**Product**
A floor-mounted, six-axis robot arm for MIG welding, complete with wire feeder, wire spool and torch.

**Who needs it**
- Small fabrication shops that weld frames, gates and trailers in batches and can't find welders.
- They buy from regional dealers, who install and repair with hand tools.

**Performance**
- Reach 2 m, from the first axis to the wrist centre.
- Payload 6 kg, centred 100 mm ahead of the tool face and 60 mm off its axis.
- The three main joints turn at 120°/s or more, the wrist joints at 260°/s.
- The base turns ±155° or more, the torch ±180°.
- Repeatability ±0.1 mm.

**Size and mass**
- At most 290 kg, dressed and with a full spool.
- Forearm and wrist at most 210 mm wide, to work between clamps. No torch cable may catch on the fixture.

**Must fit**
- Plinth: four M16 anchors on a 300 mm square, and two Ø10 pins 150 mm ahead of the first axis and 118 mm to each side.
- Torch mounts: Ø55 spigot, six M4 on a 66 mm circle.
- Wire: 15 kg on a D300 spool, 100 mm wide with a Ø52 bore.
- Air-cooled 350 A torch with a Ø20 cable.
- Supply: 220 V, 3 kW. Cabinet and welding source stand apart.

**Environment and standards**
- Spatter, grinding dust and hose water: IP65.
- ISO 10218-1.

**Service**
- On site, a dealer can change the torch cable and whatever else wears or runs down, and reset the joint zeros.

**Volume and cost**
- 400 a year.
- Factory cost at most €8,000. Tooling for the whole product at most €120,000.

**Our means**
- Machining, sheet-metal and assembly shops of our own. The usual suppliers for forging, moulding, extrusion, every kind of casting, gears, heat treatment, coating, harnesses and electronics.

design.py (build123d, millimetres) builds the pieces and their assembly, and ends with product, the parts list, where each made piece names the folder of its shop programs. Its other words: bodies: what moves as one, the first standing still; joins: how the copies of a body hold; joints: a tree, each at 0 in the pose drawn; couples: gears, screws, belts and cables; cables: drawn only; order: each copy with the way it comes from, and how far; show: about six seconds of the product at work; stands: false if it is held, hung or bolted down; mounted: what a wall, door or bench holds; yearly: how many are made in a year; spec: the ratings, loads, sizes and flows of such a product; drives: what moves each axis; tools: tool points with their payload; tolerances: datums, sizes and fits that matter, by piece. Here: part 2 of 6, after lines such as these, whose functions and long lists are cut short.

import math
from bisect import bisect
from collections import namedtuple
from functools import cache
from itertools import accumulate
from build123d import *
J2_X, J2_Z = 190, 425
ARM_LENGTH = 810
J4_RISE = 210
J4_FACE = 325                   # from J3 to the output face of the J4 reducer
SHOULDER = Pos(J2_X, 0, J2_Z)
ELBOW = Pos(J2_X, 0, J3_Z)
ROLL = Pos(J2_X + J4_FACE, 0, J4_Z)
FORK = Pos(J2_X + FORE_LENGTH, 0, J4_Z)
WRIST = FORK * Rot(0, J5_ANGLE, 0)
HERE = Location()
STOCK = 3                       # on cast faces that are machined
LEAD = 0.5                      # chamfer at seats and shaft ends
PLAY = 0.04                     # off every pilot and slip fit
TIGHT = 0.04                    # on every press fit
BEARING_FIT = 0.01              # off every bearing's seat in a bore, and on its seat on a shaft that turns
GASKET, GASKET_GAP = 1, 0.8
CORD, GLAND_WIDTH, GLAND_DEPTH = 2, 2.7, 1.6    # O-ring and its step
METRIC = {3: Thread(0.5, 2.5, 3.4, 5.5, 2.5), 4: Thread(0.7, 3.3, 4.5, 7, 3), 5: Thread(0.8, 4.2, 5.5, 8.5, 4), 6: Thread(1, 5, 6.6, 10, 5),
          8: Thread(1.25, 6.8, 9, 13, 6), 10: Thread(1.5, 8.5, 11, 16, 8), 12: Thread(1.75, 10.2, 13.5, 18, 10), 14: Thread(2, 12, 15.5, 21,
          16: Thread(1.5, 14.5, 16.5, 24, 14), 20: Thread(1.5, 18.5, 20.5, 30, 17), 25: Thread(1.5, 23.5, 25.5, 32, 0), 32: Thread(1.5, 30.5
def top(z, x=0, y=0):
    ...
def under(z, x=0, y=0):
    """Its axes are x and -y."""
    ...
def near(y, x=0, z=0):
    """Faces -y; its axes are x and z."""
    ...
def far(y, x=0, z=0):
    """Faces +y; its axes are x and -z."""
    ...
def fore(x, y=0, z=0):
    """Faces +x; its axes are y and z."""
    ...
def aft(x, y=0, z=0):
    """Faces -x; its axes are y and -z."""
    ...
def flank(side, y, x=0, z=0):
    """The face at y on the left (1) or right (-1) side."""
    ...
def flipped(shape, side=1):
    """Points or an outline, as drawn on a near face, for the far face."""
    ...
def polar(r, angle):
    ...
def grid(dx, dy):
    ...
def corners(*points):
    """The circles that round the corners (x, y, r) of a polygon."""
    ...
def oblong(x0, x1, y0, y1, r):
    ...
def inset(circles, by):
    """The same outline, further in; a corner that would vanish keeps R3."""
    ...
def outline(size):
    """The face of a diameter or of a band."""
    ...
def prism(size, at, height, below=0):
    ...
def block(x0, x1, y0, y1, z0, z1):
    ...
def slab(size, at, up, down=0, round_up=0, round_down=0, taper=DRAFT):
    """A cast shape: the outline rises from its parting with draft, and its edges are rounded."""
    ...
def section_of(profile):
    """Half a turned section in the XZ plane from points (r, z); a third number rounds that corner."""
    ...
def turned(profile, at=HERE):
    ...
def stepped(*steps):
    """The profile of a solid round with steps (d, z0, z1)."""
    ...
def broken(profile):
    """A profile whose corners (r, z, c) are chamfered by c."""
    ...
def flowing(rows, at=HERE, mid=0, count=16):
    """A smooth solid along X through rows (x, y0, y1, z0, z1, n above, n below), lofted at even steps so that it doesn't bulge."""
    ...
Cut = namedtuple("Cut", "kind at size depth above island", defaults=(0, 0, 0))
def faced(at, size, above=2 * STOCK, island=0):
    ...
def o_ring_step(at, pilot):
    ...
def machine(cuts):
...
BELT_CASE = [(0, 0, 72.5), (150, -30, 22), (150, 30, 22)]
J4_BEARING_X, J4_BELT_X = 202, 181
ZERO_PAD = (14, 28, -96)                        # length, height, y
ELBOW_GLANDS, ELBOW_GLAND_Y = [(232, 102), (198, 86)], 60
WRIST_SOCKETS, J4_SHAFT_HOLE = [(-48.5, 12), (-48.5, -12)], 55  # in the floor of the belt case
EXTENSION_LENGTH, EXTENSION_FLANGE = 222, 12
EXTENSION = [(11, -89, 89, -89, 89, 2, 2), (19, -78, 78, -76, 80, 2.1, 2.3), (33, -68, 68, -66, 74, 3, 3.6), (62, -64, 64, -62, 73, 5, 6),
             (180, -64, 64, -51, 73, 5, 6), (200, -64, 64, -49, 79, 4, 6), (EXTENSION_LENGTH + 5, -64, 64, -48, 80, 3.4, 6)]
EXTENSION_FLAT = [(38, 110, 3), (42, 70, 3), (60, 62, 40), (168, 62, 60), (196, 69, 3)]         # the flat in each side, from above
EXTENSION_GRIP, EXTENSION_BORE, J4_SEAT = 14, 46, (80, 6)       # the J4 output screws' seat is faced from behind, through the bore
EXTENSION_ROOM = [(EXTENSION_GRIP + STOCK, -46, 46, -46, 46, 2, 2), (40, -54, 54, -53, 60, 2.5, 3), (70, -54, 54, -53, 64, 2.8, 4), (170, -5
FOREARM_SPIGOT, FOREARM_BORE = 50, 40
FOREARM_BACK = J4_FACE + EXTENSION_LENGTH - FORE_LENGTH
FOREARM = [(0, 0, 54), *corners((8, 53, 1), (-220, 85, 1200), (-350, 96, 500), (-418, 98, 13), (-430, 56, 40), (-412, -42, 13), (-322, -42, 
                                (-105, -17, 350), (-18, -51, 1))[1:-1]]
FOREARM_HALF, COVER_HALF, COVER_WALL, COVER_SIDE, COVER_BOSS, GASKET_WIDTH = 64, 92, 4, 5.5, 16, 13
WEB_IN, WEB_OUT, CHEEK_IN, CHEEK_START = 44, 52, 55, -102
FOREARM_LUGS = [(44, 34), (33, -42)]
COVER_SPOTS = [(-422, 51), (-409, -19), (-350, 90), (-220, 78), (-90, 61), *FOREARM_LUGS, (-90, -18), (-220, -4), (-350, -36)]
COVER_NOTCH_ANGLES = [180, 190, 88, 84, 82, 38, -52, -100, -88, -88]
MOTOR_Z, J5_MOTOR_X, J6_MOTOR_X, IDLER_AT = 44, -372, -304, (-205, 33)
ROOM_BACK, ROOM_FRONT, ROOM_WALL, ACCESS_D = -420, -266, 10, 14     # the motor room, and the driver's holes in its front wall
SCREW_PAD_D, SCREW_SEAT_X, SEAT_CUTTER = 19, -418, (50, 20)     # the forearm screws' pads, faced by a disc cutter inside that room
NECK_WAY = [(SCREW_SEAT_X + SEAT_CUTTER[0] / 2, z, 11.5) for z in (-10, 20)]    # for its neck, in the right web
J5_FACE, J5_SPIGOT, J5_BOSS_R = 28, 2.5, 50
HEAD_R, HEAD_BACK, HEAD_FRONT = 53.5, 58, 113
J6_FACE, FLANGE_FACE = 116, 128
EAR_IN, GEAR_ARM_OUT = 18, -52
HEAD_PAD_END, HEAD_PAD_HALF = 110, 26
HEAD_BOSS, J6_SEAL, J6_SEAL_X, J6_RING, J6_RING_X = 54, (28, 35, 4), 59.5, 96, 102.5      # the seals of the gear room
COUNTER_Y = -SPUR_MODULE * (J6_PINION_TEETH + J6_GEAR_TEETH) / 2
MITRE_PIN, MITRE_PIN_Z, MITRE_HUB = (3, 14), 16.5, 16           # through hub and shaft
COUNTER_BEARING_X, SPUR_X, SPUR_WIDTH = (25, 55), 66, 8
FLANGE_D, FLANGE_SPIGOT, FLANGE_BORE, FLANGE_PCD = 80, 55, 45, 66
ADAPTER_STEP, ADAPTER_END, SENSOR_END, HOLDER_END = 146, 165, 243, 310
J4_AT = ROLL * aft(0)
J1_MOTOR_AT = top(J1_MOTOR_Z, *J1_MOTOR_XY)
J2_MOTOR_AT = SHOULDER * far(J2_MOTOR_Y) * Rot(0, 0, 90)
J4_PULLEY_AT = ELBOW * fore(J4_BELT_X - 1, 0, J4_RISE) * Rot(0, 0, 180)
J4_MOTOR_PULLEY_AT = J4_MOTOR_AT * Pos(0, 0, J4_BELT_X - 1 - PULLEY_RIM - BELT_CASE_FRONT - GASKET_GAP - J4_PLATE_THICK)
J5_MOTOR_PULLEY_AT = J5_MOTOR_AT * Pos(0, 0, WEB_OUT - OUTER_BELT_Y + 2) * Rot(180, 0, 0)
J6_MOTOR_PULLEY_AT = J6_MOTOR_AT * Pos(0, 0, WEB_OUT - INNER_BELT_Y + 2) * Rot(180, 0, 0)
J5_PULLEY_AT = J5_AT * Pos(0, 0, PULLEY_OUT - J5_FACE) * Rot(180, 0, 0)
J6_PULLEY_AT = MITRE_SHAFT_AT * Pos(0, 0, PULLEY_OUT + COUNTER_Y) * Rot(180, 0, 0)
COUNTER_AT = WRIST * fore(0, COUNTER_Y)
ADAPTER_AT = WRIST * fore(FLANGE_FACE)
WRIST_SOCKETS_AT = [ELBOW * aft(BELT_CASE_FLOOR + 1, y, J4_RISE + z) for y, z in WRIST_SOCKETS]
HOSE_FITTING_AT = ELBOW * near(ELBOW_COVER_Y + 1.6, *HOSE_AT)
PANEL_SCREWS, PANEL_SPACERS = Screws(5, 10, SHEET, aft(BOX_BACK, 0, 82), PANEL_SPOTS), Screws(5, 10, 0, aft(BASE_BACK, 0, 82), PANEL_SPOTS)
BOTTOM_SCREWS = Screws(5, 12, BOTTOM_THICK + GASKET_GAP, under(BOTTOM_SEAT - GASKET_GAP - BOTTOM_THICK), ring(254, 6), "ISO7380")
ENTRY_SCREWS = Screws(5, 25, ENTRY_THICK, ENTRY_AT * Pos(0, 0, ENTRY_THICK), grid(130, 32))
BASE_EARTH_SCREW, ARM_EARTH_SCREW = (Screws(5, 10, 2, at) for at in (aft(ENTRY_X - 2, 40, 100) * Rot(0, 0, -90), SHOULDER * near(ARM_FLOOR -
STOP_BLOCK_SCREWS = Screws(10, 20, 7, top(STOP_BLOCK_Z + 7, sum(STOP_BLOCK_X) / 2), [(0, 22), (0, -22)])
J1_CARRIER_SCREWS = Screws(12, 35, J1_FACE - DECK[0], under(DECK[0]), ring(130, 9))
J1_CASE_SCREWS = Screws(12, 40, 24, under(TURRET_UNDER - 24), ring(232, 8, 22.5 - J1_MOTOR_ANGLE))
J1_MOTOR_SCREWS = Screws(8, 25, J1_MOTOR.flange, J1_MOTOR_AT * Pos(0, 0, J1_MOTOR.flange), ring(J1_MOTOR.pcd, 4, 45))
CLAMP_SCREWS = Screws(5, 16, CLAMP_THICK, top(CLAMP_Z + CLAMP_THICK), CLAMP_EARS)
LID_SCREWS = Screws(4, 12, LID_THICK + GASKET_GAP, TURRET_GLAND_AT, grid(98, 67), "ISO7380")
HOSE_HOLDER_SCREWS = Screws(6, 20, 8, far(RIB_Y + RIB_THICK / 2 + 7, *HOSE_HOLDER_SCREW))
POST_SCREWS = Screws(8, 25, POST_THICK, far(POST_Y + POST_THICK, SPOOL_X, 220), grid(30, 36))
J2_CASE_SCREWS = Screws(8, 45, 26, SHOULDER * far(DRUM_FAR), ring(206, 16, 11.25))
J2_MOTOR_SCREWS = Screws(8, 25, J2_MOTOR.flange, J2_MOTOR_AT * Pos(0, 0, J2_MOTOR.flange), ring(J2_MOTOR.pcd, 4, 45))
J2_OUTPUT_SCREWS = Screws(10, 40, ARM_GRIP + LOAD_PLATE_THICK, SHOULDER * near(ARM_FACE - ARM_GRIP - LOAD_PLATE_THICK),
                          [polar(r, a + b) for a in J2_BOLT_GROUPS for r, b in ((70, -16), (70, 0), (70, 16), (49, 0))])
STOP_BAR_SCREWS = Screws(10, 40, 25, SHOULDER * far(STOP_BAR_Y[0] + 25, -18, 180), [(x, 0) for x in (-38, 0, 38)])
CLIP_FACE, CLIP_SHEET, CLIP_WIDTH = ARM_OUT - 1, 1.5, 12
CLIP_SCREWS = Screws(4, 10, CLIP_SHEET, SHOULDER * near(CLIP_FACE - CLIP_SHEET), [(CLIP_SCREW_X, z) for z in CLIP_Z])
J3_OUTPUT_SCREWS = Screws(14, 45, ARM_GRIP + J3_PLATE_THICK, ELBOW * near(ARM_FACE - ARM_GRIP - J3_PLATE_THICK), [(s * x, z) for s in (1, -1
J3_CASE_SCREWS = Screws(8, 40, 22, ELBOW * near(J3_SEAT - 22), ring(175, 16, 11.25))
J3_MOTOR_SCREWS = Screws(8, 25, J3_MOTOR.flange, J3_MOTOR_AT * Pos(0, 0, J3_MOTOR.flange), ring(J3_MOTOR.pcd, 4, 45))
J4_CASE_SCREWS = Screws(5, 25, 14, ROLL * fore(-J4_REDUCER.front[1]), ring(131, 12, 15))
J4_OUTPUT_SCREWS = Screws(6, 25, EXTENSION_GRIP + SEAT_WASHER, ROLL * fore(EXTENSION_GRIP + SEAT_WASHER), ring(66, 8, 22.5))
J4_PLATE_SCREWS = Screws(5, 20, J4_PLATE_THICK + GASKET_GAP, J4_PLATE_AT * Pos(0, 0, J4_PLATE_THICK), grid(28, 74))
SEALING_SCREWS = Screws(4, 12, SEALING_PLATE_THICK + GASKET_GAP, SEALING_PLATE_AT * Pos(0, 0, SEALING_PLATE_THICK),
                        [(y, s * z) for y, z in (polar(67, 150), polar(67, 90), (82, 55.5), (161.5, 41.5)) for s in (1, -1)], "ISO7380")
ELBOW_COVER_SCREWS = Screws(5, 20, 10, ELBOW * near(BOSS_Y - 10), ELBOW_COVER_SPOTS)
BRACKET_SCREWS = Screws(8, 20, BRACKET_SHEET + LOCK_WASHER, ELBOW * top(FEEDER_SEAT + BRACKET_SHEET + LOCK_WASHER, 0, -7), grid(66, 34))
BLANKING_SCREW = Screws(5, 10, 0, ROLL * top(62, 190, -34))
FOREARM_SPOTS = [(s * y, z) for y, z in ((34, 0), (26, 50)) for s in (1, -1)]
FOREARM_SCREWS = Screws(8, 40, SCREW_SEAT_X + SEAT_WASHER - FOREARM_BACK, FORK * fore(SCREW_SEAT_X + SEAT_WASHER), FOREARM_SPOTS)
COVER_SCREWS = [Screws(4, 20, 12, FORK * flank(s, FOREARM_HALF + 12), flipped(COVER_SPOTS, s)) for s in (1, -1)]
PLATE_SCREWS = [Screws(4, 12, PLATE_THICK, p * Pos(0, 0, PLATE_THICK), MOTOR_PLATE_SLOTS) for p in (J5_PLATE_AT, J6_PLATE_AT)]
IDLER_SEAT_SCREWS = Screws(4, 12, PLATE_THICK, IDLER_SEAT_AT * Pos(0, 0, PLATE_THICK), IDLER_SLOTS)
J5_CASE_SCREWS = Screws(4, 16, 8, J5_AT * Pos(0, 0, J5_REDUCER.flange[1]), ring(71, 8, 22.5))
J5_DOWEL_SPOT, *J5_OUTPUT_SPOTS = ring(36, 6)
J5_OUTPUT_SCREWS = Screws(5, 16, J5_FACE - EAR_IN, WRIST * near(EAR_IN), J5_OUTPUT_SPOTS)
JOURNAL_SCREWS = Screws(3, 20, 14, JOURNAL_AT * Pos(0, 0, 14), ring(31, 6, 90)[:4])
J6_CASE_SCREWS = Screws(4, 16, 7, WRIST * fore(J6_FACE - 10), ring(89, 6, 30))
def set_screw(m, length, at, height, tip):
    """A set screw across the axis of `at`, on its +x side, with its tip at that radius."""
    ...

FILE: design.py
def key_top(key):
    return key.shaft / 2 + key.proud


def plug(face, m=10):
    """A taper plug with thread sealant, drawn and tapped as a set screw."""
    return Screws(m, m, 0, face, norm="ISO4026")


# Each pulley is keyed and set with retaining compound. Its set screw bears on the key; that of the thin J4 pulley bears on a flat, a quarter turn from its key
J4_PULLEY_SET = set_screw(6, 6, J4_PULLEY_AT * Rot(0, 0, 90), 76, J4_KEY.shaft / 2 - FLAT)
J4_MOTOR_PULLEY_SET = set_screw(4, 10, J4_MOTOR_PULLEY_AT, 11, key_top(J4_MOTOR_KEY))
WRIST_MOTOR_PULLEY_SETS = [set_screw(4, 6, p, 6.5, key_top(WRIST_MOTOR_KEY)) for p in (J5_MOTOR_PULLEY_AT, J6_MOTOR_PULLEY_AT)]
WRIST_PULLEY_SETS = [set_screw(4, 8, p, 6.5, key_top(WRIST_KEY)) for p in (J5_PULLEY_AT, J6_PULLEY_AT)]
SPACER_SET = set_screw(4, 10, COUNTER_AT * Rot(0, 0, 90), 43, 12 - PLAY)
# Grease goes in on the motor's side of each cycloidal reducer, and leaves through its carrier
J1_FILL, J1_DRAIN = plug(top(TURRET_TOP - 2, 28, 82)), plug(Rot(0, 0, J1_PORT_ANGLE) * fore(BASE_R, 0, sum(DECK) / 2), 12)
J2_FILL, J2_DRAIN = plug(SHOULDER * far(J2_MOTOR_Y, 0, 79)), plug(SHOULDER * near(ARM_FLOOR + 1, 36, 14))
J3_FILL, J3_DRAIN = plug(ELBOW * far(J3_MOTOR_Y, 0, 66)), plug(ELBOW * near(ARM_FLOOR + 1, 0, -53))
# In the wrist it goes in at the mitre pair, passes the open bearings of the countershaft, and leaves over the spur pair
WRIST_FILL, WRIST_DRAIN = plug(WRIST * top(24, 18, COUNTER_Y), 6), plug(WRIST * top(HEAD_R - 1, 74), 6)
PORTS_AT = [top(J1_FACE, *polar(J1_PORT_R, J1_PORT_ANGLE)), *(drain.places[0] * under(ARM_FLOOR + 1 - ARM_FACE) for drain in (J2_DRAIN, J3_DRAIN))]


def grease_way(plug, frame, depth):
    at, = plug.seen(frame)
    return [Cut("drill", at, METRIC[plug.m].drill, depth, 2), Cut("thread", at, plug.m, plug.length + 2, 2)]


def port_step(at):
    return Cut("bore", at, PORT_RING + 2 * CORD + 0.4, GLAND_DEPTH)


# ================================================================ dowels, which clock each link to the next
J1_DOWEL, J2_DOWEL, J3_DOWEL = Dowel(8, 20, under(J1_FACE), (-65, 0)), Dowel(8, 20, SHOULDER * near(ARM_FACE), (0, -65)), Dowel(8, 20, ELBOW * near(ARM_FACE), (0, 52))
# Those of J4 and J5 are pressed into the castings, so that no force goes through a crossed-roller bearing; the two reducers are ordered with the slot
J4_DOWEL, FOREARM_DOWEL = Dowel(6, 16, J4_AT, (0, -44)), Dowel(6, 16, ROLL * fore(EXTENSION_LENGTH), (0, 60))
J5_DOWEL = Dowel(4, 10, WRIST * far(J5_FACE), J5_DOWEL_SPOT, J5_SPIGOT)       # no higher than the spigot, so that the wrist slides into the fork
ADAPTER_LENGTH, ADAPTER_SOCKET = ADAPTER_END - FLANGE_FACE, 18
SENSOR_BACK, SENSOR_PIN = ADAPTER_END - ADAPTER_SOCKET + 0.5, (20, 0)
FLANGE_DOWEL, SENSOR_DOWEL = Dowel(4, 10, ADAPTER_AT, polar(FLANGE_PCD / 2, 15)), Dowel(4, 10, WRIST * aft(SENSOR_BACK), SENSOR_PIN)


# ================================================================ castings: skin, cored rooms, then the machined features
@cache
def base_skin():
    edge, waist = FOOT / 2, FOOT / 2 - 8
    quarter = [(waist, 92, 8), (edge, 108, 8), (edge, edge - 12, 6), (edge - 12, edge, 6), (108, edge, 8), (92, waist, 8)]
    foot = corners(*((x * c - y * s, x * s + y * c, r) for c, s in ((1, 0), (0, 1), (-1, 0), (0, -1)) for x, y, r in quarter))
    with BuildPart() as skin:
        add(slab(foot, top(-STOCK), FOOT_H + STOCK, round_up=3))
        add(slab(2 * BASE_R + 3, top(-STOCK), BASE_TOP + 2 * STOCK, taper=1))
        add(slab(oblong(BASE_BACK + 8, -40, -BASE_HALF - 1, BASE_HALF + 1, 6), top(-STOCK), BASE_TOP + 2 * STOCK, taper=1))
        add(slab(oblong(BASE_BACK - STOCK - 2, BASE_BACK + 22, -BASE_HALF - 5, BASE_HALF + 5, 5), top(-STOCK), BASE_TOP + 2 * STOCK, taper=1))
        add([turned([(0, -ANCHOR_SUNK), (ANCHOR_SEAT / 2 - 0.5, -ANCHOR_SUNK), (ANCHOR_SEAT / 2, 0), (0, 0)], top(FOOT_H, *p)) for p in grid(ANCHOR_SPAN, ANCHOR_SPAN)], mode=Mode.SUBTRACT)
    return skin.part


@cache
def base_rooms():
    """The reducer's cup above the deck, and the cable room under it with its tunnel to the rear."""
    inner, recess, (wide, high) = BASE_R - BASE_WALL, BOTTOM_D / 2 + 1 - STOCK, ENTRY_WINDOW
    with BuildPart() as rooms:
        add(turned([(0, DECK[1] + STOCK), (inner - 5, DECK[1] + STOCK, 6), (inner - 3, BASE_TOP + 10), (0, BASE_TOP + 10)]))
        add(turned([(0, -20), (recess, -20), (recess, BOTTOM_SEAT - STOCK), (BOTTOM_MOUTH / 2, BOTTOM_SEAT - STOCK), (BOTTOM_MOUTH / 2, 30), (inner, 30, 4), (inner - 2, DECK[0] - STOCK, 8),
                    (BUSH_SEAT / 2 - STOCK, DECK[0] - STOCK), (BUSH_SEAT / 2 - STOCK, DECK[1] + 10), (0, DECK[1] + 10)]))
        add(prism(oblong(-wide / 2, wide / 2, -high / 2, high / 2, 5), fore(BASE_BACK - 30, 0, ENTRY_Z), 110))
        add(prism(oblong(-112, 112, 18, 114, 12), fore(BASE_BACK - 30), ENTRY_X - STOCK - BASE_BACK + 30))
    return rooms.part


@cache
def turret_skin():
    x, y = J1_MOTOR_XY
    seat = J1_MOTOR.side / 2 + 3
    with BuildPart() as skin:
        add(turned([(0, TURRET_UNDER - 10), (DISC_R, TURRET_UNDER - 10), (DISC_R, DISC_TOP, 4), (TURRET_R, DISC_TOP + 6, 6), (TURRET_R - 2, TURRET_TOP + 3, 18), (0, TURRET_TOP + 3)]))
        add(turned([(0, TURRET_UNDER - 10), (44, TURRET_UNDER - 10), (46, 200), (0, 200)], top(0, x, y)))
        add(slab(oblong(-200, 200, TURRET_UNDER - 6, TURRET_TOP + 2, 8), near(0), 180, 180, taper=1.1), mode=Mode.INTERSECT)
        add(flowing(UPRIGHT, Location(Plane((0, 0, 0), (0, 0, 1), (0, 1, 0))), mid=-70, count=12))
        add(turned([(0, DRUM_NEAR - STOCK), (DRUM_R - 1, DRUM_NEAR - STOCK), (DRUM_R + 0.5, DRUM_FAR + STOCK, 4), (DRUM_BOSS_R + 1, DRUM_FAR + STOCK),
                    (DRUM_BOSS_R, J2_MOTOR_Y + STOCK), (0, J2_MOTOR_Y + STOCK)], far(0, J2_X, J2_Z)))
        add(slab(RIB, near(RIB_Y), RIB_THICK / 2, RIB_THICK / 2, 2.5, 2.5))
        add(slab(inset(oblong(*SIDE_BOX, 4), -2), near(RIB_Y + 10), RIB_Y + 10 - SIDE_BOX_Y + STOCK))
        add(slab(oblong(x - seat - 2, x + seat + 2, 186, J1_MOTOR_Z + STOCK + 3, 8), near(y - seat), 0, POST_Y + STOCK - y + seat))
        add(slab(oblong(150, LUG_FRONT, LUG_Z[0] - STOCK, LUG_Z[1], 4), near(0), LUG_HALF, LUG_HALF, 3, 3))
        add(slab(oblong(J1_ZERO_PAD[0], -140, LUG_Z[0] - 2, J1_ZERO_PAD[1], 3), near(0), 12, 12, 2, 2))
    return skin.part


@cache
def turret_hollows():
    """The arch for the hose, flared to the near side, and the pocket in the back of the upright."""
    def arch(r, y):
        return outline([(ARCH_X, ARCH_Z, r), (ARCH_X - r + 4, TURRET_TOP + 7, 4), (ARCH_X + r - 4, TURRET_TOP + 7, 4)]).moved(near(y))
    with BuildPart() as hollows:
        loft([arch(ARCH_R + 16, RIB_Y - 22), arch(ARCH_R, RIB_Y - 4), arch(ARCH_R + 1, RIB_Y + 24)], ruled=True)
        add(flowing(UPRIGHT_ROOM, Location(Plane((0, 0, 0), (0, 0, 1), (0, 1, 0))), mid=-52, count=5))
    return hollows.part


@cache
def turret_rooms():
    """Gear room, shoulder bore and cable box."""
    x0, x1, z0, z1 = SIDE_BOX
    with BuildPart() as gears:
        add(turned(stepped((J1_REDUCER.pilot[0] - 2 * STOCK, 130, 205), (52, 205, 265))))
        add(turned(stepped((78, 180, 250), (104, 250, 285)), top(0, *J1_MOTOR_XY)))
    shoulder = turned(stepped((J2_REDUCER.flange[0] - 4, -130, -69), (J2_REDUCER.pilot[0] - 2 * STOCK, -69, -56), (130, -56, -33), (104, -33, 20)), far(0, J2_X, J2_Z))
    with BuildPart() as box:
        add(prism(oblong(x0 + 13, x1 - 13, z0 + 11, z1 - 8, 8), near(-116), 75))
        add(prism(oblong(-86, x1 - 13, 218, z1 - 8, 8), near(-52), 78))
        add(prism(corners((-96, 240, 3), (-54, 240, 3), (-54, 284, 3), (-68, 284, 3), (-96, z1 - 9, 3)), fore(-85), 40))
    return gears.part, shoulder, box.part


@cache
def lower_arm_skin():
    half = (ARM_IN - ARM_OUT) / 2
    with BuildPart() as skin:
        add(slab(ARM, near(ARM_MID), half, half, 15, 15))
        with BuildPart(mode=Mode.INTERSECT):
            add(slab(ARM_BEVEL, near(ARM_OUT + ARM_BEVEL_DEPTH), ARM_BEVEL_DEPTH + 1, taper=90 - ARM_BEVEL_ANGLE))
            add(prism(ARM_BEVEL, near(ARM_OUT + ARM_BEVEL_DEPTH), 0, 2 * half))
        for radius, z in ((97, 0), (75, ARM_LENGTH)):
            add(slab(2 * radius, far(ARM_IN - 16, 0, z), ARM_FACE + 3 + STOCK - ARM_IN + 16, taper=3))
        add(slab(STOP_BOSS, near(ARM_IN - 14), 0, STOP_BOSS_Y - ARM_IN + 14))
        for z in CLIP_Z:
            add(slab(18, near(ARM_OUT + 2, CLIP_SCREW_X, z), 5, taper=5))
    return skin.part


@cache
def lower_arm_room():
    with BuildPart() as room:
        add(slab(inset(ARM, ARM_WALL), near(ARM_MID), ARM_MID - ARM_OUT - ARM_WALL, ARM_FLOOR - ARM_MID, 12, 3))
        for window in ARM_WINDOWS:
            add(slab(inset(window, -1), near(ARM_OUT - 25), 0, 45))
    return room.part


@cache
def elbow_skin():
    along = fore(0, 0, J4_RISE)
    x0, x1, high = J4_TOP_PAD
    length, height, y = ZERO_PAD
    with BuildPart() as skin:
        add(turned([(0, J3_SEAT - STOCK), (J3_DRUM_R - 0.5, J3_SEAT - STOCK), (J3_DRUM_R + 1, 0), (84, J3_MOTOR_Y + STOCK), (0, J3_MOTOR_Y + STOCK)], far(0)))
        add(slab(inset(FEEDER_PAD, -1), near(0), 41, 22))
        add(flowing([(x, -z1, -z0, *rest) for x, z0, z1, *rest in NECK], far(0), count=12))
        add(slab(CHIN, near(0), 60, 60, 6, 6))
        add(turned([(0, J4_BACK + 4), (J4_STEPS[0][0] - 2, J4_BACK + 6), *((r, x, 4) for r, x in J4_STEPS), (J4_R, J4_FRONT + STOCK), (0, J4_FRONT + STOCK + 2.5)], along))
        with BuildPart():
            add(prism(BELT_CASE, along * Pos(0, 0, J4_BACK - 10), 70))
            add(slab(oblong(J4_BACK - STOCK - 2.5, BELT_CASE_FRONT + STOCK + 2.5, J4_RISE - 90, J4_RISE + 90, 3), near(0), 80, 180, taper=1.05), mode=Mode.INTERSECT)
        add(slab(oblong(x0, x1, J4_RISE + 60, J4_RISE + high, 3), near(0), 24, 24, 2, 2))
        add(slab(inset(BOSS, -2), near(-1), -1 - BOSS_Y + STOCK))
        add(slab(oblong(J4_FRONT - length - 8, J4_FRONT + 1, J4_RISE - height / 2, J4_RISE + height / 2, 2), near(-80), -80 - y))
        add(slab([(80, -9, 16), (102, -9, 10)], near(-20), 28))
        add(slab([(x, -z, 17) for x, z in ELBOW_GLANDS], far(30), ELBOW_GLAND_Y + STOCK - 30))
    return skin.part


@cache
def elbow_rooms():
    """The J3 bore, and one room for J4 drive, belt, cable box and neck."""
    along = fore(0, 0, J4_RISE)
    j3 = turned(stepped((J3_REDUCER.pilot[0] - 2 * STOCK, -75, -36), (114, -36, 2), (89, 2, 55)), far(0))
    with BuildPart() as room:
        add(turned(stepped((68, 190, 222), (128, 222, 274), (110, 274, 300), (140, 300, 355)), along))
        add(prism(inset(BELT_CASE, 11), along * Pos(0, 0, J4_BACK - 30), BELT_CASE_FLOOR - J4_BACK + 30))
        add(prism(BOSS_ROOM, near(-72), 50))
        add(prism(oblong(223, 268, J4_RISE - 56, J4_RISE + 26, 10), near(-40), 40))
        add(prism(oblong(206, 254, 113, 132, 8), near(0), 80))
        add(flowing([(x, -z1, -z0, *rest) for x, z0, z1, *rest in NECK_ROOM], far(0), count=8))
    return j3, room.part


@cache
def extension_skin():
    length, height, y = ZERO_PAD
    with BuildPart() as skin:
        add(turned([(0, -6), (J4_R - 1, -6), (J4_R - 1, EXTENSION_FLANGE, 3), (70, EXTENSION_FLANGE + 6), (0, EXTENSION_FLANGE + 6)], fore(0)))
        add(flowing(EXTENSION, count=22))
        add(slab(oblong(-2, length + 1, -height / 2, height / 2, 2), near(-70), -70 - y))
        side = [(-STOCK - 1.8, 110, 3), *EXTENSION_FLAT, (EXTENSION_LENGTH + STOCK + 1.5, 69, 3)]
        add(slab(corners(*flipped(side)[::-1], *side[::-1]), HERE, 100, 100, taper=1.1), mode=Mode.INTERSECT)
    return skin.part


@cache
def extension_room():
    with BuildPart() as room:
        add(flowing(EXTENSION_ROOM, count=10))
        add(turned(stepped((EXTENSION_BORE - 2 * STOCK, -40, 30), (FOREARM_SPIGOT - 2 * STOCK, 30, EXTENSION_LENGTH + 35)), fore(0)))
    return room.part


def forearm_slab(at, up, down=0, round_up=0, side=-1):
    """The side view that forearm and covers share, with the two screw lugs at its tip."""
    with BuildPart() as shape:
        add(slab(flipped(FOREARM, side), at, up, down, round_up))
        for x, z in flipped(FOREARM_LUGS, side):
            add(slab(17, at * Pos(x, z), up - round_up * 0.6, down, round_up / 4))
    return shape.part


@cache
def forearm_skin():
    _, y0, y1, z0, z1, *full = EXTENSION[-1]
    with BuildPart() as skin:
        add(forearm_slab(near(0), FOREARM_HALF + STOCK, FOREARM_HALF + STOCK))
        add(flowing([(FOREARM_BACK - 9, y0, y1, z0, z1, *full), (FOREARM_BACK + 9, y0, y1, z0, z1, *full), (FOREARM_BACK + 42, -58, 58, -40, 84, 4, 6)], count=6))
        add(slab(oblong(FOREARM_BACK - 8, 80, -80, 120, 3), near(0), 80, 80, taper=1.1), mode=Mode.INTERSECT)
    return skin.part


def forearm_pocket(side):
    return flipped(corners((-402, -30, 6), (-335, -30, 60), (-250, 0, 100), (-120, -2, 8), (-120, 58, 8), (-250, 75, 200), (-408, 85, 6), (-414, 50, 30)), side)


MOTOR_WINDOW = oblong(J5_MOTOR_X - 35, J6_MOTOR_X + 35, MOTOR_Z - 31.5, MOTOR_Z + 31.5, 5)


@cache
def forearm_rooms():
    """The fork's gap with the cable channel, and the motor room."""
    with BuildPart() as gap:
        add(prism(oblong(-CHEEK_IN, CHEEK_IN, -90, 100, 3), fore(CHEEK_START), 200))
        add(slab(2 * J5_BOSS_R + 3, far(CHEEK_IN + 1), 0, CHEEK_IN - J5_FACE - 2), mode=Mode.SUBTRACT)
        add(prism(corners((ROOM_FRONT + ROOM_WALL, -90, 3), (-90, -90, 3), (-90, 56, 3), (ROOM_FRONT + ROOM_WALL, 77, 8)), near(-WEB_IN), 0, 2 * WEB_IN))
    with BuildPart() as room:
        add(prism(corners((ROOM_BACK, -36, 3), (-335, -35, 60), (ROOM_FRONT, -13, 4), (ROOM_FRONT, 81, 6), (-408, 90, 6), (ROOM_BACK, 70, 6)), near(-WEB_IN), 0, 2 * WEB_IN))
        for y, z in FOREARM_SPOTS:
            pad = [(y, z, SCREW_PAD_D / 2), (math.copysign(WEB_IN, y), z, SCREW_PAD_D / 2)] if WEB_IN - abs(y) < SCREW_PAD_D * 0.75 else SCREW_PAD_D
            add(prism(pad, fore(ROOM_BACK) * (HERE if isinstance(pad, list) else Pos(y, z)), SCREW_SEAT_X + STOCK - ROOM_BACK, 1), mode=Mode.SUBTRACT)
        add(prism(inset(MOTOR_WINDOW, 2), near(0), 95, 95))
        add(turned(stepped((FOREARM_BORE - 2 * STOCK, FOREARM_BACK - 40, -410), (30, -410, -240)), fore(0)))
        add([prism(ACCESS_D, fore(ROOM_FRONT, *p), ROOM_WALL + 2, 2) for p in FOREARM_SPOTS])
    return gap.part, room.part


@cache
def side_cover_skin(side):
    return forearm_slab(flank(side, FOREARM_HALF + GASKET_GAP - 2), COVER_HALF - FOREARM_HALF - GASKET_GAP + 2, round_up=11, side=side)


@cache
def side_cover_room(side):
    at, high = flank(side, FOREARM_HALF - 3), COVER_HALF - COVER_WALL - FOREARM_HALF + 3
    with BuildPart() as room:
        add(slab(flipped(inset(FOREARM, COVER_SIDE), side), at, high, round_up=6))
        add([prism(COVER_BOSS, at * Pos(*p, -1), high + 2) for p in flipped(COVER_SPOTS, side)], mode=Mode.SUBTRACT)
    return room.part


@cache
def elbow_cover_skin():
    with BuildPart() as skin:
        add(slab(BOSS, near(BOSS_Y - GASKET_GAP + 2), BOSS_Y - GASKET_GAP + 2 - ELBOW_COVER_Y, round_up=6))
        add(prism(corners((266, 90, 1), (310, 90, 1), (320, 225, 1), (294, 225, 1)), near(ELBOW_COVER_Y + 7), 20), mode=Mode.SUBTRACT)
    return skin.part


@cache
def elbow_cover_room():
    return slab(BOSS_ROOM, near(BOSS_Y + 3), BOSS_Y + 3 - ELBOW_COVER_Y - 7, round_up=3)


@cache
def wrist_skin():
    with BuildPart() as skin:
        add(turned([(0, HEAD_BACK), (HEAD_R - 7, HEAD_BACK + 5), (HEAD_R, HEAD_BACK + 11, 4), (HEAD_R, HEAD_FRONT + 6), (0, HEAD_FRONT + 6)], fore(0)))
        add(slab(oblong(0, HEAD_FRONT + STOCK + 1, -70, 70, 3), HERE, 60, 60), mode=Mode.INTERSECT)
        add(turned([(0, HEAD_BOSS - 1), (20, HEAD_BOSS), (22, HEAD_BACK + 8), (0, HEAD_BACK + 8)], fore(0)))
        add(slab(oblong(HEAD_BACK + 12, HEAD_PAD_END, -HEAD_R - 2, -30, 3), HERE, HEAD_PAD_HALF, HEAD_PAD_HALF, 2, 2))
        for y0, y1, radius, wide in ((GEAR_ARM_OUT - 2.5, -19.5, 26, 22), (EAR_IN - 2, J5_FACE + 4, 27, 36)):
            with BuildPart():
                add(prism([(0, 0, radius), (HEAD_BACK + 14, 3 - wide, 3), (HEAD_BACK + 14, wide - 3, 3)], near(y1), y1 - y0))
                add(slab(oblong(-40, 90, y0, y1, 3), HERE, 40, 40), mode=Mode.INTERSECT)
    return skin.part


@cache
def wrist_room():
    return turned(stepped((24, 35, 66), (50, 66, 89), (70, 89, 102), (94, 102, 140)), fore(0))


def base_side_holes():
    draft = math.tan(math.radians(1))
    return [*[Cut("tap", near(-BASE_HALF - 1 + (z + STOCK) * draft, -105, z), 5, 12, 2) for z in (53, 97, 141)], *grease_way(J1_DRAIN, HERE, BASE_R - J1_PORT_R - 2),
            Cut("blind", Rot(0, 0, CUP_WEEP_ANGLE) * fore(BASE_R + 1.5 - (J1_FACE + STOCK) * draft, 0, J1_FACE), WEEP_D, CUP_WEEP_DEPTH, 2)]

def base_cuts():
    whole, sleeve_seat = oblong(-205, 185, -185, 185, 10), J1_FACE - 4
    return [faced(under(0), whole), Cut("bore", under(0), oblong(-FOOT_RELIEF[0] / 2, FOOT_RELIEF[0] / 2, -200, 200, 10), FOOT_RELIEF[1]),
            Cut("bore", under(0), BOTTOM_D + 2, BOTTOM_SEAT), *BOTTOM_SCREWS.tapped(), *[Cut("ream", under(0, *p), FLOOR_PIN, FOOT_H + 1) for p in FLOOR_PINS],
            faced(under(DECK[0]), 160, STOCK + 1), *[Cut("drill", under(0) * Pos(*p), ANCHOR_D, FOOT_H + 0.5) for p in grid(ANCHOR_SPAN, ANCHOR_SPAN)], *J1_CARRIER_SCREWS.clear(),
            faced(top(BASE_TOP), whole), faced(top(DECK[1]), 210, STOCK + 1), Cut("seat", top(DECK[1]), J1_REDUCER.output[0], DECK[1] - J1_FACE),
            Cut("seat", top(J1_FACE), 76, 4), Cut("bore", top(sleeve_seat), *BUSH_FLANGE), Cut("bore", top(sleeve_seat), BUSH_SEAT, sleeve_seat - DECK[0] + 1),
            J1_DOWEL.slipped(), port_step(PORTS_AT[0]), Cut("bore", PORTS_AT[0], PORT_RING, 13),
            Cut("bore", top(BASE_TOP), oblong(BASE_BACK - 20, STOP_BLOCK_X[1], -STOP_BLOCK_HALF, STOP_BLOCK_HALF, 7), BASE_TOP - STOP_BLOCK_Z), *STOP_BLOCK_SCREWS.tapped(),
            faced(aft(BASE_BACK, 0, 80), oblong(-145, 145, -90, 90, 10)), *PANEL_SPACERS.tapped(),
            faced(aft(ENTRY_X, 0, 66), oblong(-109, 109, -45, 45, 10), STOCK + 1), *ENTRY_SCREWS.tapped(), *BASE_EARTH_SCREW.tapped(), *base_side_holes()]


def make_base():
    with BuildPart() as base:
        add(base_skin())
        add(base_rooms(), mode=Mode.SUBTRACT)
        machine(base_cuts())
    return base.part


def clamp_outline(margin=0):
    return [circle for ear in CLAMP_EARS for circle in ((*ear, 8 + margin), (0, 0, CLAMP_D / 2 + margin))]


def turret_cuts():
    """The J2 motor's seat is cut in the set-up of its reducer's seat."""
    def shoulder(face):
        return SHOULDER * face
    x0, x1, z0, z1 = SIDE_BOX
    gear_room, pad = J1_BEARING_Z - 1, J1_MOTOR_AT
    ring_seat = J1_BEARING_Z + BEARINGS["6814"][2]
    seal_seat = ring_seat + J1_RELIEF[1]
    flange = ARM_FACE + J2_REDUCER.flange[1]
    return [faced(under(TURRET_UNDER), 360, 8), Cut("seat", under(TURRET_UNDER), J1_REDUCER.pilot[0], gear_room - TURRET_UNDER), o_ring_step(under(TURRET_UNDER), J1_REDUCER.pilot[0]),
            Cut("seat", under(gear_room), BEARINGS["6814"][1] - BEARING_FIT, ring_seat - gear_room), Cut("bore", under(ring_seat), *J1_RELIEF),
            Cut("seat", under(seal_seat), 72, J1_SEAL_Z + 8 - seal_seat), Cut("seat", under(J1_SEAL_Z + 8), J1_DATUM_BORE, 10),
            faced(under(LUG_Z[0]), 2 * STOP_R + 36, LUG_Z[0] - TURRET_UNDER + 1, 2 * DISC_R + 2), *J1_CASE_SCREWS.tapped(),
            Cut("seat", under(LUG_Z[0], STOP_R), STOP_PIN[0] - TIGHT / 2, STOP_PIN[1] - LUG_Z[0] + TURRET_UNDER), Cut("ream", under(LUG_Z[0], J1_ZERO_X), ZERO_PIN, J1_ZERO_PAD[1] - LUG_Z[0] + 1),
            *[Cut("drill", under(TURRET_UNDER, *p), 9, 26) for p in FIXTURE_HOLES], Cut("drill", under(z0, *SIDE_BOX_WEEP), WEEP_D, 13, 2),
            faced(pad, oblong(-74, 74, -72, 74, 10), 8), Cut("seat", pad, J1_MOTOR.pilot, 7), o_ring_step(pad, J1_MOTOR.pilot), *J1_MOTOR_SCREWS.tapped(),
            faced(J1_FILL.places[0], 20, 5), *grease_way(J1_FILL, HERE, 27),
            faced(top(CLAMP_Z), clamp_outline(2), J1_MOTOR_Z - CLAMP_Z + 8), *CLAMP_SCREWS.tapped(),
            faced(shoulder(near(DRUM_NEAR)), 2 * DRUM_R + 6), Cut("bore", shoulder(near(DRUM_NEAR)), J2_REDUCER.flange[0] + 4, flange - DRUM_NEAR),
            Cut("seat", shoulder(near(flange)), J2_REDUCER.pilot[0], 13), o_ring_step(shoulder(near(flange)), J2_REDUCER.pilot[0]),
            Cut("seat", shoulder(near(J2_MOTOR_Y - 24)), J2_MOTOR.pilot, 25 + STOCK), Cut("ream", shoulder(near(DRUM_NEAR, *J2_ZERO)), ZERO_PIN, 8),
            faced(near(SIDE_BOX_Y), oblong(x0 - 12, x1 + 3, z0 - 2.5, z1 + 12, 10)), *LID_SCREWS.tapped(),
            faced(shoulder(far(J2_MOTOR_Y)), 2 * DRUM_BOSS_R + 8), faced(shoulder(far(DRUM_FAR)), 2 * DRUM_R + 6, J2_MOTOR_Y - DRUM_FAR + 4, 2 * DRUM_BOSS_R + 2),
            o_ring_step(J2_MOTOR_AT, J2_MOTOR.pilot), *J2_CASE_SCREWS.clear(), *J2_MOTOR_SCREWS.tapped(), *grease_way(J2_FILL, HERE, 44),
            faced(far(POST_Y, J1_MOTOR_XY[0], 222), oblong(-78, 78, -44, 38, 10), 25), *POST_SCREWS.tapped(),
            faced(HOSE_HOLDER_SCREWS.seen(HERE, 8)[0], 20, 2), *HOSE_HOLDER_SCREWS.tapped()]


def make_turret():
    with BuildPart() as turret:
        add(turret_skin())
        for room in (turret_hollows(), *turret_rooms()):
            add(room, mode=Mode.SUBTRACT)
        machine(turret_cuts())
    return turret.part


STOP_BAR = corners(*((*p, 5) for p in STOP_BAR_CORNERS))


def lower_arm_cuts():
    cuts, boss, floor = [], ARM_FACE + 3, ARM_FACE - ARM_GRIP - ARM_FLOOR
    for z, reducer, size in ((0, J2_REDUCER, 200), (ARM_LENGTH, J3_REDUCER, 156)):
        cuts += [faced(far(boss, 0, z), size), Cut("seat", far(boss, 0, z), reducer.output[0], 3)]
    return [*[Cut("drill", near(ARM_FLOOR, *p), 6.5, ARM_IN - ARM_FLOOR + 1) for p in TIE_HOLES], *cuts, J2_DOWEL.slipped(SHOULDER), J3_DOWEL.slipped(SHOULDER),
            *[Cut("ream", far(ARM_IN, x, z + dz), ZERO_PIN, ARM_IN - ARM_FLOOR + 2, 1) for (x, z), dz in ((J2_ZERO, 0), (J3_ZERO, ARM_LENGTH))],
            Cut("bore", far(STOP_BAR_Y[0]), flipped(inset(STOP_BAR, -0.1)), 0, 8), *STOP_BAR_SCREWS.tapped(SHOULDER, STOP_BAR_Y[0] - ARM_FLOOR),
            *[Cut("bore", near(ARM_FLOOR) * Rot(0, 0, a), J2_BOLT_PAD, floor, 1) for a in J2_BOLT_GROUPS], *J2_OUTPUT_SCREWS.clear(SHOULDER),
            *[Cut("bore", near(ARM_FLOOR, 0, ARM_LENGTH) * Rot(0, 0, a), J3_BOLT_PAD, floor, 1) for a in (0, 180)], *J3_OUTPUT_SCREWS.clear(SHOULDER),
            *[cut for drain, port in zip((J2_DRAIN, J3_DRAIN), PORTS_AT[1:])
              for cut in (faced(drain.seen(SHOULDER)[0], 16, 2), *grease_way(drain, SHOULDER, 18), port_step(SHOULDER.inverse() * port))],
            faced(ARM_EARTH_SCREW.seen(SHOULDER, ARM_EARTH_SCREW.grip)[0], [(0, 0, 7.5), (0, 12, 7.5)], 2), *ARM_EARTH_SCREW.tapped(SHOULDER, ARM_IN - ARM_FLOOR),
            *[faced(near(CLIP_FACE, CLIP_SCREW_X, z), 22, STOCK) for z in CLIP_Z], *CLIP_SCREWS.tapped(SHOULDER, 11)]


def make_lower_arm():
    with BuildPart() as arm:
        add(lower_arm_skin())
        add(lower_arm_room(), mode=Mode.SUBTRACT)
        machine(lower_arm_cuts())
    return arm.part


def zero_marks(x, z):
    """Holes for the gauge plate that sets the J4 zero."""
    return [Cut("tap", near(ZERO_PAD[2], x, z + dz), 3, 5) for dz in (-8, 8)]


def zero_notch(at, start, depth, length=6):
    """A notch along x that a 3 mm blade lines up with its mate, for the zeros of J4 to J6."""
    return Cut("bore", at, [(start + 1.55, 0, 1.55), (start + length, 0, 1.55)], depth, 0.5)


def elbow_cuts():
    flange, motor = J4_FACE - J4_REDUCER.flange[1], far(J3_MOTOR_Y)
    return [faced(near(J3_SEAT), 2 * J3_DRUM_R + 4), Cut("seat", near(J3_SEAT), J3_REDUCER.pilot[0], 12), o_ring_step(near(J3_SEAT), J3_REDUCER.pilot[0]), *J3_CASE_SCREWS.tapped(ELBOW),
            Cut("seat", near(J3_MOTOR_Y - 24), J3_MOTOR.pilot, 25 + STOCK), Cut("ream", near(J3_SEAT, *J3_ZERO), ZERO_PIN, 8),
            faced(near(BOSS_Y), inset(BOSS, -3)), *ELBOW_COVER_SCREWS.tapped(ELBOW), *zero_marks(J4_FRONT - 9, J4_RISE), zero_notch(near(ZERO_PAD[2], 0, J4_RISE), J4_FRONT - 5, 2),
            *[Cut("tap", near(-48, 104, z), 3, 5) for z in (-4, -14)],
            faced(motor, 172, 12), o_ring_step(motor, J3_MOTOR.pilot), *J3_MOTOR_SCREWS.tapped(ELBOW), *grease_way(J3_FILL, ELBOW, 59),
            faced(far(ELBOW_GLAND_Y), [(x, -z, 18) for x, z in ELBOW_GLANDS], STOCK + 1), *[Cut("thread", far(ELBOW_GLAND_Y, x, z), 20, 26) for x, z in ELBOW_GLANDS],
            faced(fore(J4_FRONT, 0, J4_RISE), 2 * J4_R + 14, 8), Cut("bore", fore(J4_FRONT, 0, J4_RISE), J4_REDUCER.flange[0] + 4, J4_FRONT - flange),
            Cut("seat", fore(flange, 0, J4_RISE), J4_REDUCER.pilot[0], 24), *J4_CASE_SCREWS.tapped(ELBOW),
            faced(fore(BELT_CASE_FRONT, 0, J4_RISE), oblong(94, 190, -70, 70, 10)), *J4_PLATE_SCREWS.tapped(ELBOW, BELT_CASE_FRONT - BELT_CASE_FLOOR),
            faced(aft(J4_BACK, 0, J4_RISE), inset(BELT_CASE, -3)), Cut("seat", aft(BELT_CASE_FLOOR, 0, J4_RISE), BEARINGS["6812"][1] - BEARING_FIT, J4_BEARING_X + 10 - BELT_CASE_FLOOR),
            Cut("bore", aft(J4_BEARING_X + 10, 0, J4_RISE), 73, 11), Cut("bore", aft(BELT_CASE_FLOOR, J4_MOTOR_Y, J4_RISE), J4_SHAFT_HOLE, 10),
            *[cut for at in WRIST_SOCKETS_AT for cut in (faced(ELBOW.inverse() * at, 21, 2), Cut("thread", ELBOW.inverse() * at, 16, 24))], *SEALING_SCREWS.tapped(ELBOW),
            faced(top(FEEDER_SEAT), oblong(-105, 122, -55, 50, 10)), *BRACKET_SCREWS.tapped(ELBOW)]


def make_elbow_housing():
    with BuildPart() as elbow:
        add(elbow_skin())
        for room in elbow_rooms():
            add(room, mode=Mode.SUBTRACT)
        machine(elbow_cuts())
    return elbow.part


def scallop(at, angle, width, height):
    """The notch in a cover's edge in which a screw's head lies."""
    return Cut("bore", at * Pos(0, 0, height) * Rot(0, 0, angle), [(0, 0, width / 2), (14, 0, width / 2)], height, 1)


def elbow_cover_cuts():
    fitting = ELBOW.inverse() * HOSE_FITTING_AT
    return [faced(far(BOSS_Y - GASKET_GAP), flipped(inset(BOSS, -4))),
            *[scallop(p, a, 12, 11) for p, a in zip(ELBOW_COVER_SCREWS.seen(ELBOW), (170, 10, 200, -20))], *ELBOW_COVER_SCREWS.clear(ELBOW),
            faced(fitting, 44, 2), Cut("thread", fitting, 32, 9)]


def make_elbow_cover():
    with BuildPart() as cover:
        add(elbow_cover_skin())
        add(elbow_cover_room(), mode=Mode.SUBTRACT)
        machine(elbow_cover_cuts())
    return cover.part


def extension_cuts():
    front = fore(EXTENSION_LENGTH)
    return [faced(aft(0), 2 * J4_R + 14, 8), Cut("seat", aft(0), *J4_REDUCER.recess), Cut("bore", aft(0), EXTENSION_BORE, EXTENSION_GRIP + STOCK + 1), zero_notch(aft(0) * Rot(0, 0, 180), -ZERO_PAD[2] - 2, 5),
            Cut("undercut", aft(EXTENSION_GRIP), *J4_SEAT), *J4_OUTPUT_SCREWS.clear(ROLL), J4_DOWEL.pressed(ROLL),
            faced(front, oblong(-70, 70, -55, 86, 10)), Cut("seat", front, FOREARM_SPIGOT, 28), *FOREARM_SCREWS.tapped(ROLL), FOREARM_DOWEL.pressed(ROLL),
            *[Cut("drill", front * Pos(at.position.Y, at.position.Z), 12, 28) for at in J4_OUTPUT_SCREWS.seen(ROLL)],
            faced(BLANKING_SCREW.seen(ROLL)[0], 10, 16), *BLANKING_SCREW.tapped(ROLL), *zero_marks(7, 0)]


def make_extension():
    with BuildPart() as extension:
        add(extension_skin())
        add(extension_room(), mode=Mode.SUBTRACT)
        machine(extension_cuts())
    return extension.part


def screw_pad_seat(y, z):
    """What the disc cutter sweeps as its rim faces the pad of that forearm screw."""
    d, width = SEAT_CUTTER
    middle = math.copysign(min(abs(y), WEB_IN - 0.5 - width / 2), y)
    return Cut("undercut", near(middle - width / 2, SCREW_SEAT_X + d / 2, z), [(0, s * width / 2, d / 2) for s in (-1, 1)], width)


def forearm_cuts():
    cuts, web = [], WEB_OUT - WEB_IN
    for side, screws in zip((1, -1), COVER_SCREWS):
        face = flank(side, FOREARM_HALF)
        cuts += [faced(face, flipped(oblong(-436, 62, -60, 104, 10), side)), Cut("bore", face, forearm_pocket(side), FOREARM_HALF - WEB_OUT),
                 Cut("bore", flank(side, WEB_OUT), flipped(MOTOR_WINDOW, side), web + 1), *screws.tapped(FORK)]
    flange = J5_FACE + J5_REDUCER.front[1]
    return [*cuts, Cut("bore", far(FOREARM_HALF), J5_REDUCER.flange[0] + 2, FOREARM_HALF - flange), Cut("seat", far(flange), J5_REDUCER.front[0], flange - J5_FACE - 2),
            *J5_CASE_SCREWS.tapped(FORK), *PLATE_SCREWS[0].tapped(FORK, web), *PLATE_SCREWS[1].tapped(FORK, web), *IDLER_SEAT_SCREWS.tapped(FORK, web),
            Cut("bore", near(-WEB_OUT), NECK_WAY, web + 1), *[screw_pad_seat(*p) for p in FOREARM_SPOTS],
            Cut("seat", near(-FOREARM_HALF), BEARINGS["6808"][1] - BEARING_FIT, BEARINGS["6808"][2]), Cut("bore", near(-FOREARM_HALF), 49, 10), zero_notch(near(-FOREARM_HALF), FOREARM[0][2] - 2.5, 10),
            faced(aft(FOREARM_BACK - 4), FOREARM_SPIGOT + 6), faced(aft(FOREARM_BACK), 200, 8, FOREARM_SPIGOT - PLAY), Cut("bore", aft(FOREARM_BACK - 4), FOREARM_BORE, ROOM_BACK - FOREARM_BACK + 5),
            *FOREARM_SCREWS.clear(FORK), FOREARM_DOWEL.slipped(FORK)]


def make_forearm():
    with BuildPart() as forearm:
        add(forearm_skin())
        for room in forearm_rooms():
            add(room, mode=Mode.SUBTRACT)
        machine(forearm_cuts())
    return forearm.part


def side_cover_cuts(side):
    screws = COVER_SCREWS[side < 0]
    return [faced(flank(-side, -FOREARM_HALF - GASKET_GAP), flipped(oblong(-436, 62, -60, 104, 10), -side)),
            *[scallop(p, -side * a, 10, COVER_HALF - FOREARM_HALF - screws.grip) for p, a in zip(screws.seen(FORK), COVER_NOTCH_ANGLES)], *screws.clear(FORK)]


def side_cover(side):
    with BuildPart() as cover:
        add(side_cover_skin(side))
        add(side_cover_room(side), mode=Mode.SUBTRACT)
        machine(side_cover_cuts(side))
    return cover.part


def make_left_cover():
    return side_cover(1)


def make_right_cover():
    return side_cover(-1)


def wrist_cuts():
    flange, spigot = J6_FACE - J6_REDUCER.flange[1], J5_REDUCER.recess[0] - PLAY
    return [faced(fore(HEAD_FRONT), 2 * HEAD_R + 6), Cut("seat", fore(HEAD_FRONT), J6_RING + 2 * GLAND_DEPTH + 0.1, HEAD_FRONT - flange), Cut("seat", fore(flange), J6_REDUCER.pilot[0], 14),
            Cut("bore", fore(85), 64, 9), Cut("bore", fore(76), 56, 12), Cut("seat", fore(64), J6_SEAL[1], 64 - J6_SEAL_X), Cut("bore", fore(J6_SEAL_X), 30, J6_SEAL_X - HEAD_BOSS + 2),
            Cut("bore", fore(flange, COUNTER_Y), 27, flange - 62), Cut("drill", fore(62, COUNTER_Y), 22.5, 62),
            Cut("seat", fore(62, COUNTER_Y), BEARINGS["6901"][1] - BEARING_FIT, 62 - COUNTER_BEARING_X[0]), *J6_CASE_SCREWS.tapped(WRIST),
            faced(near(GEAR_ARM_OUT), 152), faced(near(-HEAD_R), oblong(60, HEAD_FRONT + 10, -35, 35, 10)), zero_notch(near(-HEAD_R), 72, 0.8, HEAD_FRONT - 70),
            Cut("seat", near(GEAR_ARM_OUT), 24, 12), *JOURNAL_SCREWS.tapped(WRIST), *[Cut("drill", near(GEAR_ARM_OUT, *p), 5.5, 34) for p in J5_OUTPUT_SPOTS],
            faced(far(J5_FACE + J5_SPIGOT), spigot + 6), faced(far(J5_FACE), 110, 6, spigot), *J5_OUTPUT_SCREWS.clear(WRIST), J5_DOWEL.pressed(WRIST)._replace(depth=J5_FACE - EAR_IN + 0.5),
            Cut("bore", top(36), oblong(-40, 44, 2, EAR_IN, 7.5), 72), Cut("thread", top(26, 43, COUNTER_Y), 4, 15),
            *grease_way(WRIST_FILL, WRIST, 14), *grease_way(WRIST_DRAIN, WRIST, 26)]


def make_wrist_housing():
    with BuildPart() as wrist:
        add(wrist_skin())
        add(wrist_room(), mode=Mode.SUBTRACT)
        machine(wrist_cuts())
    return wrist.part


# ================================================================ turned pieces
def lathe_part(profile, cuts=(), gaps=()):
    with BuildPart() as part:
        revolve(section_of(profile), Axis.Z)
        if gaps:
            add(list(gaps), mode=Mode.SUBTRACT)
        machine(cuts)
    return part.part


def tooth_gaps(module, teeth, z0, z1):
    """Involute gaps of 20 degrees, with a tooth on +x."""
    pitch = module * teeth / 2
    base, root, tip = pitch * math.cos(math.radians(20)), pitch - 1.25 * module, pitch + 1.2 * module

    def half_gap(r):
        angle = math.acos(min(base / r, 1))
        return math.degrees((math.pi / 2 * module + THINNING[module]) / (2 * pitch) - (math.tan(math.radians(20)) - math.radians(20)) + math.tan(angle) - angle)
    start = max(base, root + 0.3 * module)
    side = [polar(r, half_gap(r)) for r in (start + (tip - start) * k / 4 for k in range(5))]
    foot = polar(root, half_gap(start) - math.degrees(0.22 * module / root))
    left, right = [Vector(x, y) for x, y in (foot, *side)], [Vector(x, -y) for x, y in (foot, *side)]
    rim = [Edge.make_line(right[0], left[0]), Edge.make_line(*left[:2]), Edge.make_spline(left[1:]), Edge.make_line(left[-1], right[-1]), Edge.make_spline(right[:0:-1]), Edge.make_line(right[1], right[0])]
    gap = Solid.extrude(Face(Wire(rim)), (0, 0, z1 - z0))
    return [gap.moved(Pos(0, 0, z0) * Rot(0, 0, (k + 0.5) * 360 / teeth)) for k in range(teeth)]


def tip_radius(module, teeth):
    return module * (teeth + 2) / 2


def pulley_radius(teeth):
    return round(teeth * BELT_PITCH / (2 * math.pi) - BELT_LINE, 2)


Grooves = namedtuple("Grooves", "teeth face depth")      # milled from that face


def groove_flank(teeth, cutter_r=0):
    """One side of a belt groove on +x, or the path of that cutter in it: the root, the two ends of the straight flank, and the end of the tip's radius."""
    r, along, into = pulley_radius(teeth), Vector(*polar(1, GROOVE_FLARE)), Vector(*polar(1, GROOVE_FLARE + 90))
    root = Vector(r - GROOVE_DEPTH + GROOVE_ROOT, 0)
    foot = root + into * (GROOVE_ROOT + GROOVE_TIP)
    tip = foot + along * (math.sqrt(foot.dot(along) ** 2 - foot.length ** 2 + (r - GROOVE_TIP) ** 2) - foot.dot(along))
    return root - Vector(GROOVE_ROOT - cutter_r, 0), root + into * (GROOVE_ROOT - cutter_r), tip - into * (GROOVE_TIP + cutter_r), tip.normalized() * (r + cutter_r)


def groove_gaps(grooves):
    root, low, high, rim = groove_flank(grooves.teeth)
    with BuildPart() as gap:
        with BuildSketch():
            with BuildLine():
                RadiusArc(root, low, GROOVE_ROOT)
                Line(low, high)
                RadiusArc(high, rim, -GROOVE_TIP)
                Polyline(rim, rim * 1.1, (1.1 * rim.X, 0))
                mirror(about=Plane.XZ)
            make_face()
        extrude(amount=grooves.depth, dir=(0, 0, -1))
    return [gap.part.moved(grooves.face * Rot(0, 0, k * 360 / grooves.teeth)) for k in range(grooves.teeth)]


def cross_thread(screw, frame, outside, bore):
    """The tapped hole of a set screw, from the radius `outside` into the bore."""
    p = screw.seen(frame)[0]
    return Cut("thread", p * Pos(0, 0, outside - math.hypot(p.position.X, p.position.Y)), screw.m, outside - bore + 1.5)


def key_outline(key, play=0):
    return [(0, s * (key.length - key.width) / 2, (key.width - play) / 2) for s in (-1, 1)]


def shaft_key(key, z):
    """It stands on the shaft's +x side, with its middle at that height."""
    return prism(key_outline(key, PLAY / 2), fore(key_top(key), 0, z), 0, key.proud + 1.8)


def keyway(key, profile):
    return block(0, key_top(key) + KEY_ROOM, -key.width / 2, key.width / 2, 0, max(z for _, z in profile))


def mitre_pin_hole(outside):
    return Cut("ream", fore(outside / 2, 0, MITRE_PIN_Z), MITRE_PIN[0], outside + 1)


SLEEVE_RING = 71                                # its O-ring keeps the grease of J1 out of the base
SLEEVE = broken([(SLEEVE_BORE / 2, 0, 1), (38 - PLAY, 0, LEAD), (38 - PLAY, 4 - GLAND_DEPTH), (SLEEVE_RING / 2, 4 - GLAND_DEPTH), (SLEEVE_RING / 2, 3.9), (SLEEVE_D / 2, 3.9),
                 (SLEEVE_D / 2, SLEEVE_TOP - J1_FACE + 4, 1), (SLEEVE_BORE / 2, SLEEVE_TOP - J1_FACE + 4, 1)])


def make_cable_sleeve():
    return lathe_part(SLEEVE)


BUSH_LENGTH = J1_FACE - DECK[0] - 0.2
SLEEVE_BUSH = broken([(SLEEVE_BORE / 2 - 2, 0, 3), (BUSH_SEAT / 2 - 0.2, 0, LEAD), (BUSH_SEAT / 2 - 0.2, BUSH_LENGTH - 2.8), (BUSH_FLANGE[0] / 2 - 0.3, BUSH_LENGTH - 2.8),
                      (BUSH_FLANGE[0] / 2 - 0.3, BUSH_LENGTH, LEAD), (SLEEVE_BORE / 2 - 2, BUSH_LENGTH, LEAD)])


def make_sleeve_bush():
    """It lies captive under the sleeve; with the lead clamp above, it keeps the leads off the steel."""
    return lathe_part(SLEEVE_BUSH)
